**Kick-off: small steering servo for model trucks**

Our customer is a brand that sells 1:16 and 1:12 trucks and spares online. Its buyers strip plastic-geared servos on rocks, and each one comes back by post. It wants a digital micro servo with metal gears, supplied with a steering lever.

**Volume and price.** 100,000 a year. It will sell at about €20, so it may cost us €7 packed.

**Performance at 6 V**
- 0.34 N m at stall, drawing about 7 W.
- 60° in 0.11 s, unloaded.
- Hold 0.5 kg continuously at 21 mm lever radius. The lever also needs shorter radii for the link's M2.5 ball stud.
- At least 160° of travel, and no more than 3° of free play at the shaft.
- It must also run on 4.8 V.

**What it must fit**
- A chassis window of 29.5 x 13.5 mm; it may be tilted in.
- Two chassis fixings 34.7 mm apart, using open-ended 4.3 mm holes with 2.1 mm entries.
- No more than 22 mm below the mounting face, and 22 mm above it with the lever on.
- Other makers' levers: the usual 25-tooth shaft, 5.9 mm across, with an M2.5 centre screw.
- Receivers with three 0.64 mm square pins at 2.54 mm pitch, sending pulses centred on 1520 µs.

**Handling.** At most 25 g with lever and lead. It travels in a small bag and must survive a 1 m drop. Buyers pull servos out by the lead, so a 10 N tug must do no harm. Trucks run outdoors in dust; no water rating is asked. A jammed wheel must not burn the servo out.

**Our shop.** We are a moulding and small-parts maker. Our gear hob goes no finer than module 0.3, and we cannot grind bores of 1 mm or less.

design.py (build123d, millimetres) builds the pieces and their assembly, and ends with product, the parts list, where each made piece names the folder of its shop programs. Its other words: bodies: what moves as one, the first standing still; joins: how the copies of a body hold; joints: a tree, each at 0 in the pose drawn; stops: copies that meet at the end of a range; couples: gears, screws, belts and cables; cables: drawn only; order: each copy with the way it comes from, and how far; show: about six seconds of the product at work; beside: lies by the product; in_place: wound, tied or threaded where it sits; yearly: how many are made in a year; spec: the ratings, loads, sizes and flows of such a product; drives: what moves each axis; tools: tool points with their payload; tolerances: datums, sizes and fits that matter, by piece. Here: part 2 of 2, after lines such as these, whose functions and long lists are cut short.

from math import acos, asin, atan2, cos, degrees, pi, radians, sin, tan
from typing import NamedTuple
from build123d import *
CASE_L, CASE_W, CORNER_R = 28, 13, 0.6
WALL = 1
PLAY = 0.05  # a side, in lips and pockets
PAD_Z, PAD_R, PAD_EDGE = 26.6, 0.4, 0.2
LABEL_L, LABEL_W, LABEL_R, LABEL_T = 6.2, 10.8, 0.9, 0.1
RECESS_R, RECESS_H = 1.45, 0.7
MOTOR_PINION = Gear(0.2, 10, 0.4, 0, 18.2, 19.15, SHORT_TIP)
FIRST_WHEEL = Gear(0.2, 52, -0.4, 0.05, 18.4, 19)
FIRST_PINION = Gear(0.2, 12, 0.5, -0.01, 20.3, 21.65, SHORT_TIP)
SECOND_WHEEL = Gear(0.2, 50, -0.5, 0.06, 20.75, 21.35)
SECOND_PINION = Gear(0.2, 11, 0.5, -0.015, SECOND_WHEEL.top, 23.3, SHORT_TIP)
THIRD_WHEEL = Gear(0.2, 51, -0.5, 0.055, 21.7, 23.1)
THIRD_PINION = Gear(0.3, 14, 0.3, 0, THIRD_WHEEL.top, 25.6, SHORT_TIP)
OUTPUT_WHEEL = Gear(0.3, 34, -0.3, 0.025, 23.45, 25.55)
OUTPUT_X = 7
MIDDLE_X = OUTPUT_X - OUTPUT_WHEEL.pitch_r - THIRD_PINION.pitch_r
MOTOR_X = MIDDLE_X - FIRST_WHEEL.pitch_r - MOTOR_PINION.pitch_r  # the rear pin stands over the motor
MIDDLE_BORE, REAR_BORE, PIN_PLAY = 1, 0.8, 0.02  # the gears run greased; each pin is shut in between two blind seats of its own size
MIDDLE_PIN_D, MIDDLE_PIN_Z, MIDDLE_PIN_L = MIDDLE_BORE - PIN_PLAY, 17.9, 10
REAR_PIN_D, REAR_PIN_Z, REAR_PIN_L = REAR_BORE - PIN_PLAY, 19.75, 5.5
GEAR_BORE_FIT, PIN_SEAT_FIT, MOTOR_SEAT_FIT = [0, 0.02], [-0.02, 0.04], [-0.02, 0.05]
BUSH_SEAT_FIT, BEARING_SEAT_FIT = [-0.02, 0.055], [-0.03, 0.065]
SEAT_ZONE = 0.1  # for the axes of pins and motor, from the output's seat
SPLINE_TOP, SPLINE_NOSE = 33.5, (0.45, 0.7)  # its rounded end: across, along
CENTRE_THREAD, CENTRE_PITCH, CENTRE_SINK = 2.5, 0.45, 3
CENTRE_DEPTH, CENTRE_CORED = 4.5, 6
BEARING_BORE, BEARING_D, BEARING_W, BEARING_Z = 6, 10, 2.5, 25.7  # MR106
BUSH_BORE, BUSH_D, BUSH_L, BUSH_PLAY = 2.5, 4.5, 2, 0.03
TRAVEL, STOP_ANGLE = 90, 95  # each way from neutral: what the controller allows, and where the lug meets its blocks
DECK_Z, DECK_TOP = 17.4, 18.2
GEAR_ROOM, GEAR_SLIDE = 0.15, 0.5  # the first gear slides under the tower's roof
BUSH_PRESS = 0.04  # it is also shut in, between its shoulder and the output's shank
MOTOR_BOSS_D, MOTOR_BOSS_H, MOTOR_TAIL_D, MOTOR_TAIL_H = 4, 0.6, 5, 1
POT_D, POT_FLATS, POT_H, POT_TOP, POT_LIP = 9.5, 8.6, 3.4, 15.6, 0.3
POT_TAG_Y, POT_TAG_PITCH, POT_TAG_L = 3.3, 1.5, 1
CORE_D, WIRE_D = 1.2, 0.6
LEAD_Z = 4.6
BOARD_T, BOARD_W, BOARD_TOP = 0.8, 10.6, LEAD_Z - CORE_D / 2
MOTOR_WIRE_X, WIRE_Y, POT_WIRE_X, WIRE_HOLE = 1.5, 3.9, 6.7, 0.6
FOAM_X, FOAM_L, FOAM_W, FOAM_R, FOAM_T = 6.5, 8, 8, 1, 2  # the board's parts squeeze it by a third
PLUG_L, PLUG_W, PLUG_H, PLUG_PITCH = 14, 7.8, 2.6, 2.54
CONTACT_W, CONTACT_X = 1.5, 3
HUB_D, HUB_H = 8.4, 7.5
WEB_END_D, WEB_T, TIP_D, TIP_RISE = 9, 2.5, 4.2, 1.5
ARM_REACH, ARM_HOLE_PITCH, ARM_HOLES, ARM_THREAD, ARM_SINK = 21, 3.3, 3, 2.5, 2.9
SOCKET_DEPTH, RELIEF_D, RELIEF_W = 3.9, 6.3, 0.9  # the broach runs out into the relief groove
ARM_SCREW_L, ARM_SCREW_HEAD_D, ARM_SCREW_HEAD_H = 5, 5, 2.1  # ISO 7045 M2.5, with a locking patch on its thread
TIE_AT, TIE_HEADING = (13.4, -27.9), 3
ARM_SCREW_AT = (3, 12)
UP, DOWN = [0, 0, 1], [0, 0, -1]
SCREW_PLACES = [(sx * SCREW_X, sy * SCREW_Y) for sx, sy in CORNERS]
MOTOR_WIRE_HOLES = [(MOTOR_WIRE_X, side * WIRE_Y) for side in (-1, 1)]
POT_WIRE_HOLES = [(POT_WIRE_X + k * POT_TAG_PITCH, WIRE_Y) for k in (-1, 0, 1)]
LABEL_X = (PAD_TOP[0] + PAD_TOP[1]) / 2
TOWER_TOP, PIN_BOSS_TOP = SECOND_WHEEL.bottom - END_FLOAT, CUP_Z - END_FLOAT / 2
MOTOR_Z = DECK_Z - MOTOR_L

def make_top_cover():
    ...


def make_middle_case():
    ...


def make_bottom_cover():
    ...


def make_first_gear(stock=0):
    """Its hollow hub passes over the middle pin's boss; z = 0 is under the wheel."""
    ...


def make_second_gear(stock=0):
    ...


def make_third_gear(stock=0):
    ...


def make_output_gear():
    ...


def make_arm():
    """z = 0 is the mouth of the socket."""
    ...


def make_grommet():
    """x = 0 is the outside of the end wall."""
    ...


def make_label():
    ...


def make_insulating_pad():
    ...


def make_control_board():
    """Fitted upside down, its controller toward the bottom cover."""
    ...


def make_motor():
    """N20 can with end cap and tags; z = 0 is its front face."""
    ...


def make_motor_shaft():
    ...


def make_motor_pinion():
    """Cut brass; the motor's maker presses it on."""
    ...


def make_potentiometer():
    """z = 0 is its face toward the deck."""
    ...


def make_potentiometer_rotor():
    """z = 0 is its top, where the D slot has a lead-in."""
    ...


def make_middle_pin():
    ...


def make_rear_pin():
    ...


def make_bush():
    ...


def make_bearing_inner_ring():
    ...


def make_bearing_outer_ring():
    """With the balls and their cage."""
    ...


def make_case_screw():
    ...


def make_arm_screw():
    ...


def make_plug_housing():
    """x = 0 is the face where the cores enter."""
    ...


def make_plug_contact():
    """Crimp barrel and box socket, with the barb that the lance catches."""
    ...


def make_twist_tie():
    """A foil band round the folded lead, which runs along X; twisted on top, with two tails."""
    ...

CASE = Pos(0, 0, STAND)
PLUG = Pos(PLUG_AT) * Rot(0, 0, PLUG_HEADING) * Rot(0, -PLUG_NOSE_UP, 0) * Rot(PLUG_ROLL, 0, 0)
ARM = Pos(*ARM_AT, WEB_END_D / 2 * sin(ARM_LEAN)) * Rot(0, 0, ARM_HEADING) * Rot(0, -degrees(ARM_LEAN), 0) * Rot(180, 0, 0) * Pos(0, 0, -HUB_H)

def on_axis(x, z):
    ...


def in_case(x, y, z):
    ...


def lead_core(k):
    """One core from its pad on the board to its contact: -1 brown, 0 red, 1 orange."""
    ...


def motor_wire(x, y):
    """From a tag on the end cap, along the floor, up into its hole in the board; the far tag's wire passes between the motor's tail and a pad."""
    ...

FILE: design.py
def potentiometer_wire(x, y):
    return [
        ["case", in_case(x + OUTPUT_X - POT_WIRE_X, POT_TAG_Y, POT_TOP - POT_H - POT_TAG_L), DOWN],
        ["case", in_case(x, y, BOARD_TOP), DOWN],
    ]


def thread(male, d, pitch, start, end):
    return {"male": male, "d": d, "pitch": pitch, "from": start, "to": end}


def bore_limits(x, z, d, fit, **more):
    """An upright bore, by a point on its axis."""
    return {"at": [x, 0, z], "d": d, "size": fit, **more}


if __name__ == "__main__":
    case_screw, contact = make_case_screw(), make_plug_contact()
    assembly = Compound(children=[
        CASE * make_middle_case(),  # Middle case-1
        CASE * make_top_cover(),  # Top cover-1
        CASE * make_bottom_cover(),  # Bottom cover-1
        *[CASE * Location((x, y, RECESS_H), (180, 0, 0)) * case_screw for x, y in SCREW_PLACES],  # Case screw
        on_axis(LABEL_X, PAD_Z - LABEL_T) * make_label(),  # Label-1
        on_axis(MOTOR_X, DECK_Z) * make_motor(),  # Motor-1
        on_axis(MOTOR_X, MOTOR_Z + MOTOR_BOSS_H) * make_motor_shaft(),  # Motor shaft-1
        on_axis(MOTOR_X, MOTOR_PINION.bottom) * make_motor_pinion(),  # Motor pinion-1
        on_axis(MIDDLE_X, MIDDLE_PIN_Z) * make_middle_pin(),  # Middle pin-1
        on_axis(MOTOR_X, REAR_PIN_Z) * make_rear_pin(),  # Rear pin-1
        on_axis(MIDDLE_X, FIRST_WHEEL.bottom) * make_first_gear(),  # First gear-1
        on_axis(MOTOR_X, SECOND_WHEEL.bottom) * make_second_gear(),  # Second gear-1
        on_axis(MIDDLE_X, THIRD_WHEEL.bottom) * make_third_gear(),  # Third gear-1
        on_axis(OUTPUT_X, 0) * make_output_gear(),  # Output gear-1
        on_axis(OUTPUT_X, BEARING_Z) * make_bearing_inner_ring(),  # Bearing inner ring-1
        on_axis(OUTPUT_X, BEARING_Z) * make_bearing_outer_ring(),  # Bearing outer ring-1
        on_axis(OUTPUT_X, DECK_TOP - BUSH_L) * make_bush(),  # Output bush-1
        on_axis(OUTPUT_X, POT_TOP) * make_potentiometer(),  # Potentiometer-1
        on_axis(OUTPUT_X, POT_TOP - POT_LIP - PLAY) * make_potentiometer_rotor(),  # Potentiometer rotor-1
        on_axis(0, BOARD_TOP) * Rot(180, 0, 0) * make_control_board(),  # Control board-1
        on_axis(FOAM_X, WALL) * make_insulating_pad(),  # Insulating pad-1
        on_axis(CASE_L / 2, LEAD_Z) * make_grommet(),  # Grommet-1
        PLUG * make_plug_housing(),  # Plug housing-1
        *[PLUG * Pos(CONTACT_X, k * PLUG_PITCH, 0) * contact for k in (-1, 0, 1)],  # Plug contact
        Pos(TIE_AT) * Rot(0, 0, TIE_HEADING) * make_twist_tie(),  # Twist tie-1
        ARM * make_arm(),  # Arm-1
        Pos(*ARM_SCREW_AT, ARM_SCREW_HEAD_H) * Rot(180, 0, 0) * make_arm_screw(),  # Arm screw-1
    ])

GEAR_STEEL, OUTPUT_STEEL = "case-hardening steel 16MnCr5", "stainless steel 420"
BLACK = "#333135 plastic"
MOTOR = "brushed iron-core DC motor N20, 12 x 10 x 15, 6 V, 25000 rpm, 1.25 A and 2.4 mN m at stall, with a brass pinion of 10 teeth, module 0.2, and tags cropped to 1.5"
POTENTIOMETER = "servo potentiometer 9.5 mm, 5k linear, carbon track, 270 deg, floating hollow rotor with sprung D slot"
BEARING = "ball bearing MR106, 6 x 10 x 2.5, open"
SERVO_PLUG = "servo plug, JR pattern, 3 crimp sockets at 2.54 mm, 3 A"

product = {
    "name": "Digital micro servo with metal gears and aluminium arm",
    "yearly": 100000,
    "pieces": {
        "Top cover": {"folder": "top_cover", "material": "PA6-GF30", "finish": BLACK},
        "Middle case": {"folder": "middle_case", "material": "PA6-GF30", "finish": BLACK},
        "Bottom cover": {"folder": "bottom_cover", "material": "PA6-GF30", "finish": BLACK},
        "Label": {"folder": "label", "material": "PET", "finish": "#4a4648 plastic"},
        "Grommet": {"folder": "grommet", "material": "TPE", "finish": "black rubber"},
        "Insulating pad": {"folder": "insulating_pad", "material": "foam", "finish": "black rubber"},
        "First gear": {"folder": "first_gear", "material": GEAR_STEEL, "finish": "steel"},
        "Second gear": {"folder": "second_gear", "material": GEAR_STEEL, "finish": "steel"},
        "Third gear": {"folder": "third_gear", "material": GEAR_STEEL, "finish": "steel"},
        "Output gear": {"folder": "output_gear", "material": OUTPUT_STEEL, "finish": "stainless steel", "threads": [thread(False, CENTRE_THREAD, CENTRE_PITCH, [0, 0, SPLINE_TOP], [0, 0, SPLINE_TOP - CENTRE_DEPTH])]},
        "Arm": {"folder": "arm", "material": "aluminium 6061-T6", "finish": "#d8232e anodised aluminium"},
        "Control board": {"folder": "control_board", "material": "FR4", "finish": "green plastic"},
        "Motor": {"bought": MOTOR, "material": "steel DC01", "finish": "zinc steel", "grams": 4.7},
        "Motor shaft": {"bought": MOTOR, "material": "stainless steel 420", "finish": "steel", "grams": 0.1},
        "Motor pinion": {"bought": MOTOR, "material": "brass C360", "finish": "brass", "grams": 0.02},
        "Potentiometer": {"bought": POTENTIOMETER, "material": "PBT-GF30", "finish": "#1f5fb0 plastic", "grams": 0.4},
        "Potentiometer rotor": {"bought": POTENTIOMETER, "material": "acetal (POM)", "finish": "white plastic", "grams": 0.03},
        "Bearing inner ring": {"bought": BEARING, "material": "bearing steel 100Cr6", "finish": "steel", "grams": 0.2},
        "Bearing outer ring": {"bought": BEARING, "material": "bearing steel 100Cr6", "finish": "steel", "grams": 0.36},
        "Output bush": {"bought": "sintered bronze bush 2.5 x 4.5 x 2, oiled", "material": "sintered bronze", "finish": "bronze", "grams": 0.15},
        "Middle pin": {"bought": "hardened and ground steel pin 0.98 h5 x 10", "material": "bearing steel 100Cr6", "finish": "steel", "grams": 0.06},
        "Rear pin": {"bought": "hardened and ground steel pin 0.78 h5 x 5.5", "material": "bearing steel 100Cr6", "finish": "steel", "grams": 0.02},
        "Case screw": {"bought": "TAPPING 1.4x23", "finish": "blackened steel"},
        "Arm screw": {"bought": "ISO7045 M2.5x5 with locking patch"},
        "Plug housing": {"bought": SERVO_PLUG, "material": "PBT-GF30", "finish": "#26252a plastic", "grams": 0.2},
        "Plug contact": {"bought": SERVO_PLUG, "material": "phosphor bronze", "finish": "nickel", "grams": 0.07},
        "Twist tie": {"bought": "twist tie 2.6 mm, gold foil on wire", "material": "PET", "finish": "gold", "grams": 0.08},
    },
    "tolerances": {
        "Middle case": {"features": [
            bore_limits(OUTPUT_X, DECK_TOP - BUSH_L / 2, BUSH_D - BUSH_PRESS, BUSH_SEAT_FIT),
            bore_limits(MIDDLE_X, (MIDDLE_PIN_Z + PIN_BOSS_TOP) / 2, MIDDLE_PIN_D, PIN_SEAT_FIT, position=SEAT_ZONE),
            bore_limits(MOTOR_X, (REAR_PIN_Z + TOWER_TOP) / 2, REAR_PIN_D, PIN_SEAT_FIT, position=SEAT_ZONE),
            bore_limits(MOTOR_X, (DECK_Z + DECK_TOP) / 2, MOTOR_BOSS_D, MOTOR_SEAT_FIT, position=SEAT_ZONE),
        ]},
        "Top cover": {"features": [
            bore_limits(OUTPUT_X, BEARING_Z + BEARING_W / 2, BEARING_D, BEARING_SEAT_FIT),
            bore_limits(MIDDLE_X, MIDDLE_PIN_Z + MIDDLE_PIN_L - MIDDLE_PIN_D, MIDDLE_PIN_D, PIN_SEAT_FIT, position=SEAT_ZONE),
            bore_limits(MOTOR_X, REAR_PIN_Z + REAR_PIN_L - REAR_PIN_D, REAR_PIN_D, PIN_SEAT_FIT, position=SEAT_ZONE),
        ]},
        "First gear": {"features": [bore_limits(0, FIRST_PINION.bottom - FIRST_WHEEL.bottom, MIDDLE_BORE, GEAR_BORE_FIT)]},
        "Second gear": {"features": [bore_limits(0, SECOND_WHEEL.face, REAR_BORE, GEAR_BORE_FIT)]},
        "Third gear": {"features": [bore_limits(0, THIRD_WHEEL.face, MIDDLE_BORE, GEAR_BORE_FIT)]},
    },
    "bodies": {
        "case": ["Middle case-1"],
        "output": ["Output gear-1", "Bearing inner ring-1", "Potentiometer rotor-1"],
        "third gear": ["Third gear-1"],
        "second gear": ["Second gear-1"],
        "first gear": ["First gear-1"],
        "rotor": ["Motor shaft-1", "Motor pinion-1"],
    },
    "joins": [
        ["Motor pinion-1", "Motor shaft-1", "press"],
        ["Potentiometer rotor-1", "Output gear-1", "press"],  # only the rotor's sprung flat grips, and the stub can slide in it
        ["Bearing inner ring-1", "Output gear-1", "press"],
        ["Output bush-1", "Middle case-1", "press"],
        ["Motor-1", "Middle case-1", "glue"],
        ["Potentiometer-1", "Middle case-1", "glue"],
        ["Label-1", "Top cover-1", "glue"],
        ["Insulating pad-1", "Bottom cover-1", "glue"],
    ],
    "joints": [
        {"name": "output", "type": "hinge", "on": "case", "moves": "output", "at": in_case(OUTPUT_X, 0, BEARING_Z), "axis": UP, "range": [-TRAVEL, TRAVEL]},
        {"name": "third gear", "type": "hinge", "on": "case", "moves": "third gear", "at": in_case(MIDDLE_X, 0, THIRD_WHEEL.top), "axis": UP},
        {"name": "second gear", "type": "hinge", "on": "case", "moves": "second gear", "at": in_case(MOTOR_X, 0, SECOND_WHEEL.top), "axis": UP},
        {"name": "first gear", "type": "hinge", "on": "case", "moves": "first gear", "at": in_case(MIDDLE_X, 0, FIRST_PINION.bottom), "axis": UP},
        {"name": "rotor", "type": "hinge", "on": "case", "moves": "rotor", "at": in_case(MOTOR_X, 0, DECK_Z), "axis": UP},
    ],
    "stops": [{"joint": "output", "at": end, "between": ["Output gear-1", "Middle case-1"]} for end in (-STOP_ANGLE, STOP_ANGLE)],
    "couples": [
        {"follows": "third gear", "drive": "output", "ratio": -OUTPUT_WHEEL.teeth / THIRD_PINION.teeth, "between": ["Third gear-1", "Output gear-1"]},
        {"follows": "second gear", "drive": "third gear", "ratio": -THIRD_WHEEL.teeth / SECOND_PINION.teeth, "between": ["Second gear-1", "Third gear-1"]},
        {"follows": "first gear", "drive": "second gear", "ratio": -SECOND_WHEEL.teeth / FIRST_PINION.teeth, "between": ["First gear-1", "Second gear-1"]},
        {"follows": "rotor", "drive": "first gear", "ratio": -FIRST_WHEEL.teeth / MOTOR_PINION.teeth, "between": ["Motor pinion-1", "First gear-1"]},
    ],
    "drives": [{"joint": "output", "by": ["Motor-1", "Motor shaft-1"], "rated": 0.11, "peak": 0.34, "speed": 545, "brake": False}],
    "tools": [{"on": "Output gear-1", "at": in_case(OUTPUT_X + ARM_REACH, 0, SPLINE_TOP - SOCKET_DEPTH + HUB_H + TIP_RISE), "payload_kg": 0.5}],
    # Supply: 4.8 to 6 V from the receiver, 1.2 A at stall, by the red and brown cores (28 AWG) and the 3 A plug to J1.
    #   C1 (47 uF) takes up what the winding gives back, and D1 clamps the rail near 8 V, under the transistors' 20 V and the regulator's 16.
    # Logic rail: 3.3 V, 5 mA, from regulator U2, for controller U1, the gate drive and the potentiometer.
    # Command: pulses round 1520 us by the orange core to J1, through R1 to U1's timer. U1 keeps the output 5 degrees short of the stops.
    # Motor: bridge Q1 to Q4 (5 A), by two wires (28 AWG) from the pads M1. Q5 and Q6 drive the high gates, and lock each against the low switch of its leg.
    #   U1 pulses the bridge between drive and brake with 5 us of dead time, and brakes before it reverses.
    # Stall: U1 reads the current at shunt R2. After 2 s at stall (20 K in the winding) it holds the motor to its lasting 0.4 A until the load eases.
    # Potentiometer: 3.3 V, wiper and ground by three wires; the wiper, smoothed by C5, goes to U1's converter.
    # Zero: U1 is programmed at TP1. On the test stand the closed servo is held at neutral and at both ends and sent their pulses;
    #   U1 stores what it reads in its EEPROM, which takes out the errors of the potentiometer and of its own clock.
    # There is no holding brake and no stop button: the drive stops when its supply is taken away.
    "cables": [
        *({"d": CORE_D, "finish": f"{colour} plastic", "through": lead_core(k)} for k, colour in ((-1, "#5e2a28"), (0, "#e8301c"), (1, "#fb8024"))),
        *({"d": WIRE_D, "finish": f"{colour} plastic", "through": motor_wire(*hole)} for hole, colour in zip(MOTOR_WIRE_HOLES, ("red", "black"))),
        *({"d": WIRE_D, "finish": f"{colour} plastic", "through": potentiometer_wire(*hole)} for hole, colour in zip(POT_WIRE_HOLES, ("black", "white", "red"))),
    ],
    "order": [
        {"put": ["Middle case-1"]},
        {"put": ["Output bush-1"], "from": UP, "travel": 10},
        {"put": ["First gear-1"], "path": [[GEAR_SLIDE, 0, 0], [0, 0, 10]]},
        {"put": ["Middle pin-1", "Rear pin-1"], "from": UP, "travel": 12},
        {"put": ["Motor-1", "Motor shaft-1", "Motor pinion-1"], "from": DOWN, "travel": 20},
        {"put": ["Second gear-1"], "from": UP, "travel": 12},
        {"put": ["Third gear-1"], "from": UP, "travel": 12},
        {"group": "output", "steps": [
            {"put": ["Output gear-1"]},
            {"put": ["Bearing inner ring-1", "Bearing outer ring-1"], "from": UP, "travel": 10},
        ]},
        {"put": ["@output"], "from": UP, "travel": 20},
        {"put": ["Top cover-1"], "from": UP, "travel": 18},
        # The case is turned over into a nest, which bears the cover and holds the spline at neutral; the potentiometer comes set to mid travel
        {"put": ["Potentiometer-1", "Potentiometer rotor-1"], "from": DOWN, "travel": 18},
        {"put": ["Control board-1"], "from": DOWN, "travel": 8},
        {"put": ["Grommet-1"], "from": DOWN, "travel": 8},
        {"group": "bottom", "steps": [{"put": ["Bottom cover-1"]}, {"put": ["Insulating pad-1"], "from": UP, "travel": 8}]},
        {"put": ["@bottom"], "from": DOWN, "travel": 10},
        {"put": [f"Case screw-{n}" for n in (1, 2, 3, 4)], "from": DOWN, "travel": 25},
        {"put": ["Label-1"], "from": UP, "travel": 10},
        {"put": ["Plug housing-1", "Plug contact-1", "Plug contact-2", "Plug contact-3"], "from": UP, "travel": 10},
        {"put": ["Twist tie-1"], "in_place": "tied"},
        {"put": ["Arm-1", "Arm screw-1"], "from": UP, "travel": 40},
    ],
    "show": [
        {"move": {"output": 60}, "seconds": 1},
        {"move": {"output": -60}, "seconds": 1.5},
        {"move": {"output": TRAVEL}, "seconds": 1.5},
        {"move": {"output": -TRAVEL}, "seconds": 1.5},
        {"move": {"output": 0}, "seconds": 1},
    ],
    "beside": ["Arm-1", "Arm screw-1"],
    "spec": {
        "grams": 19.3,
        "volts": 6,
        "watts": 7,
        "loads": [{"joint": "output", "newton_metres": 0.34}],
    },
}
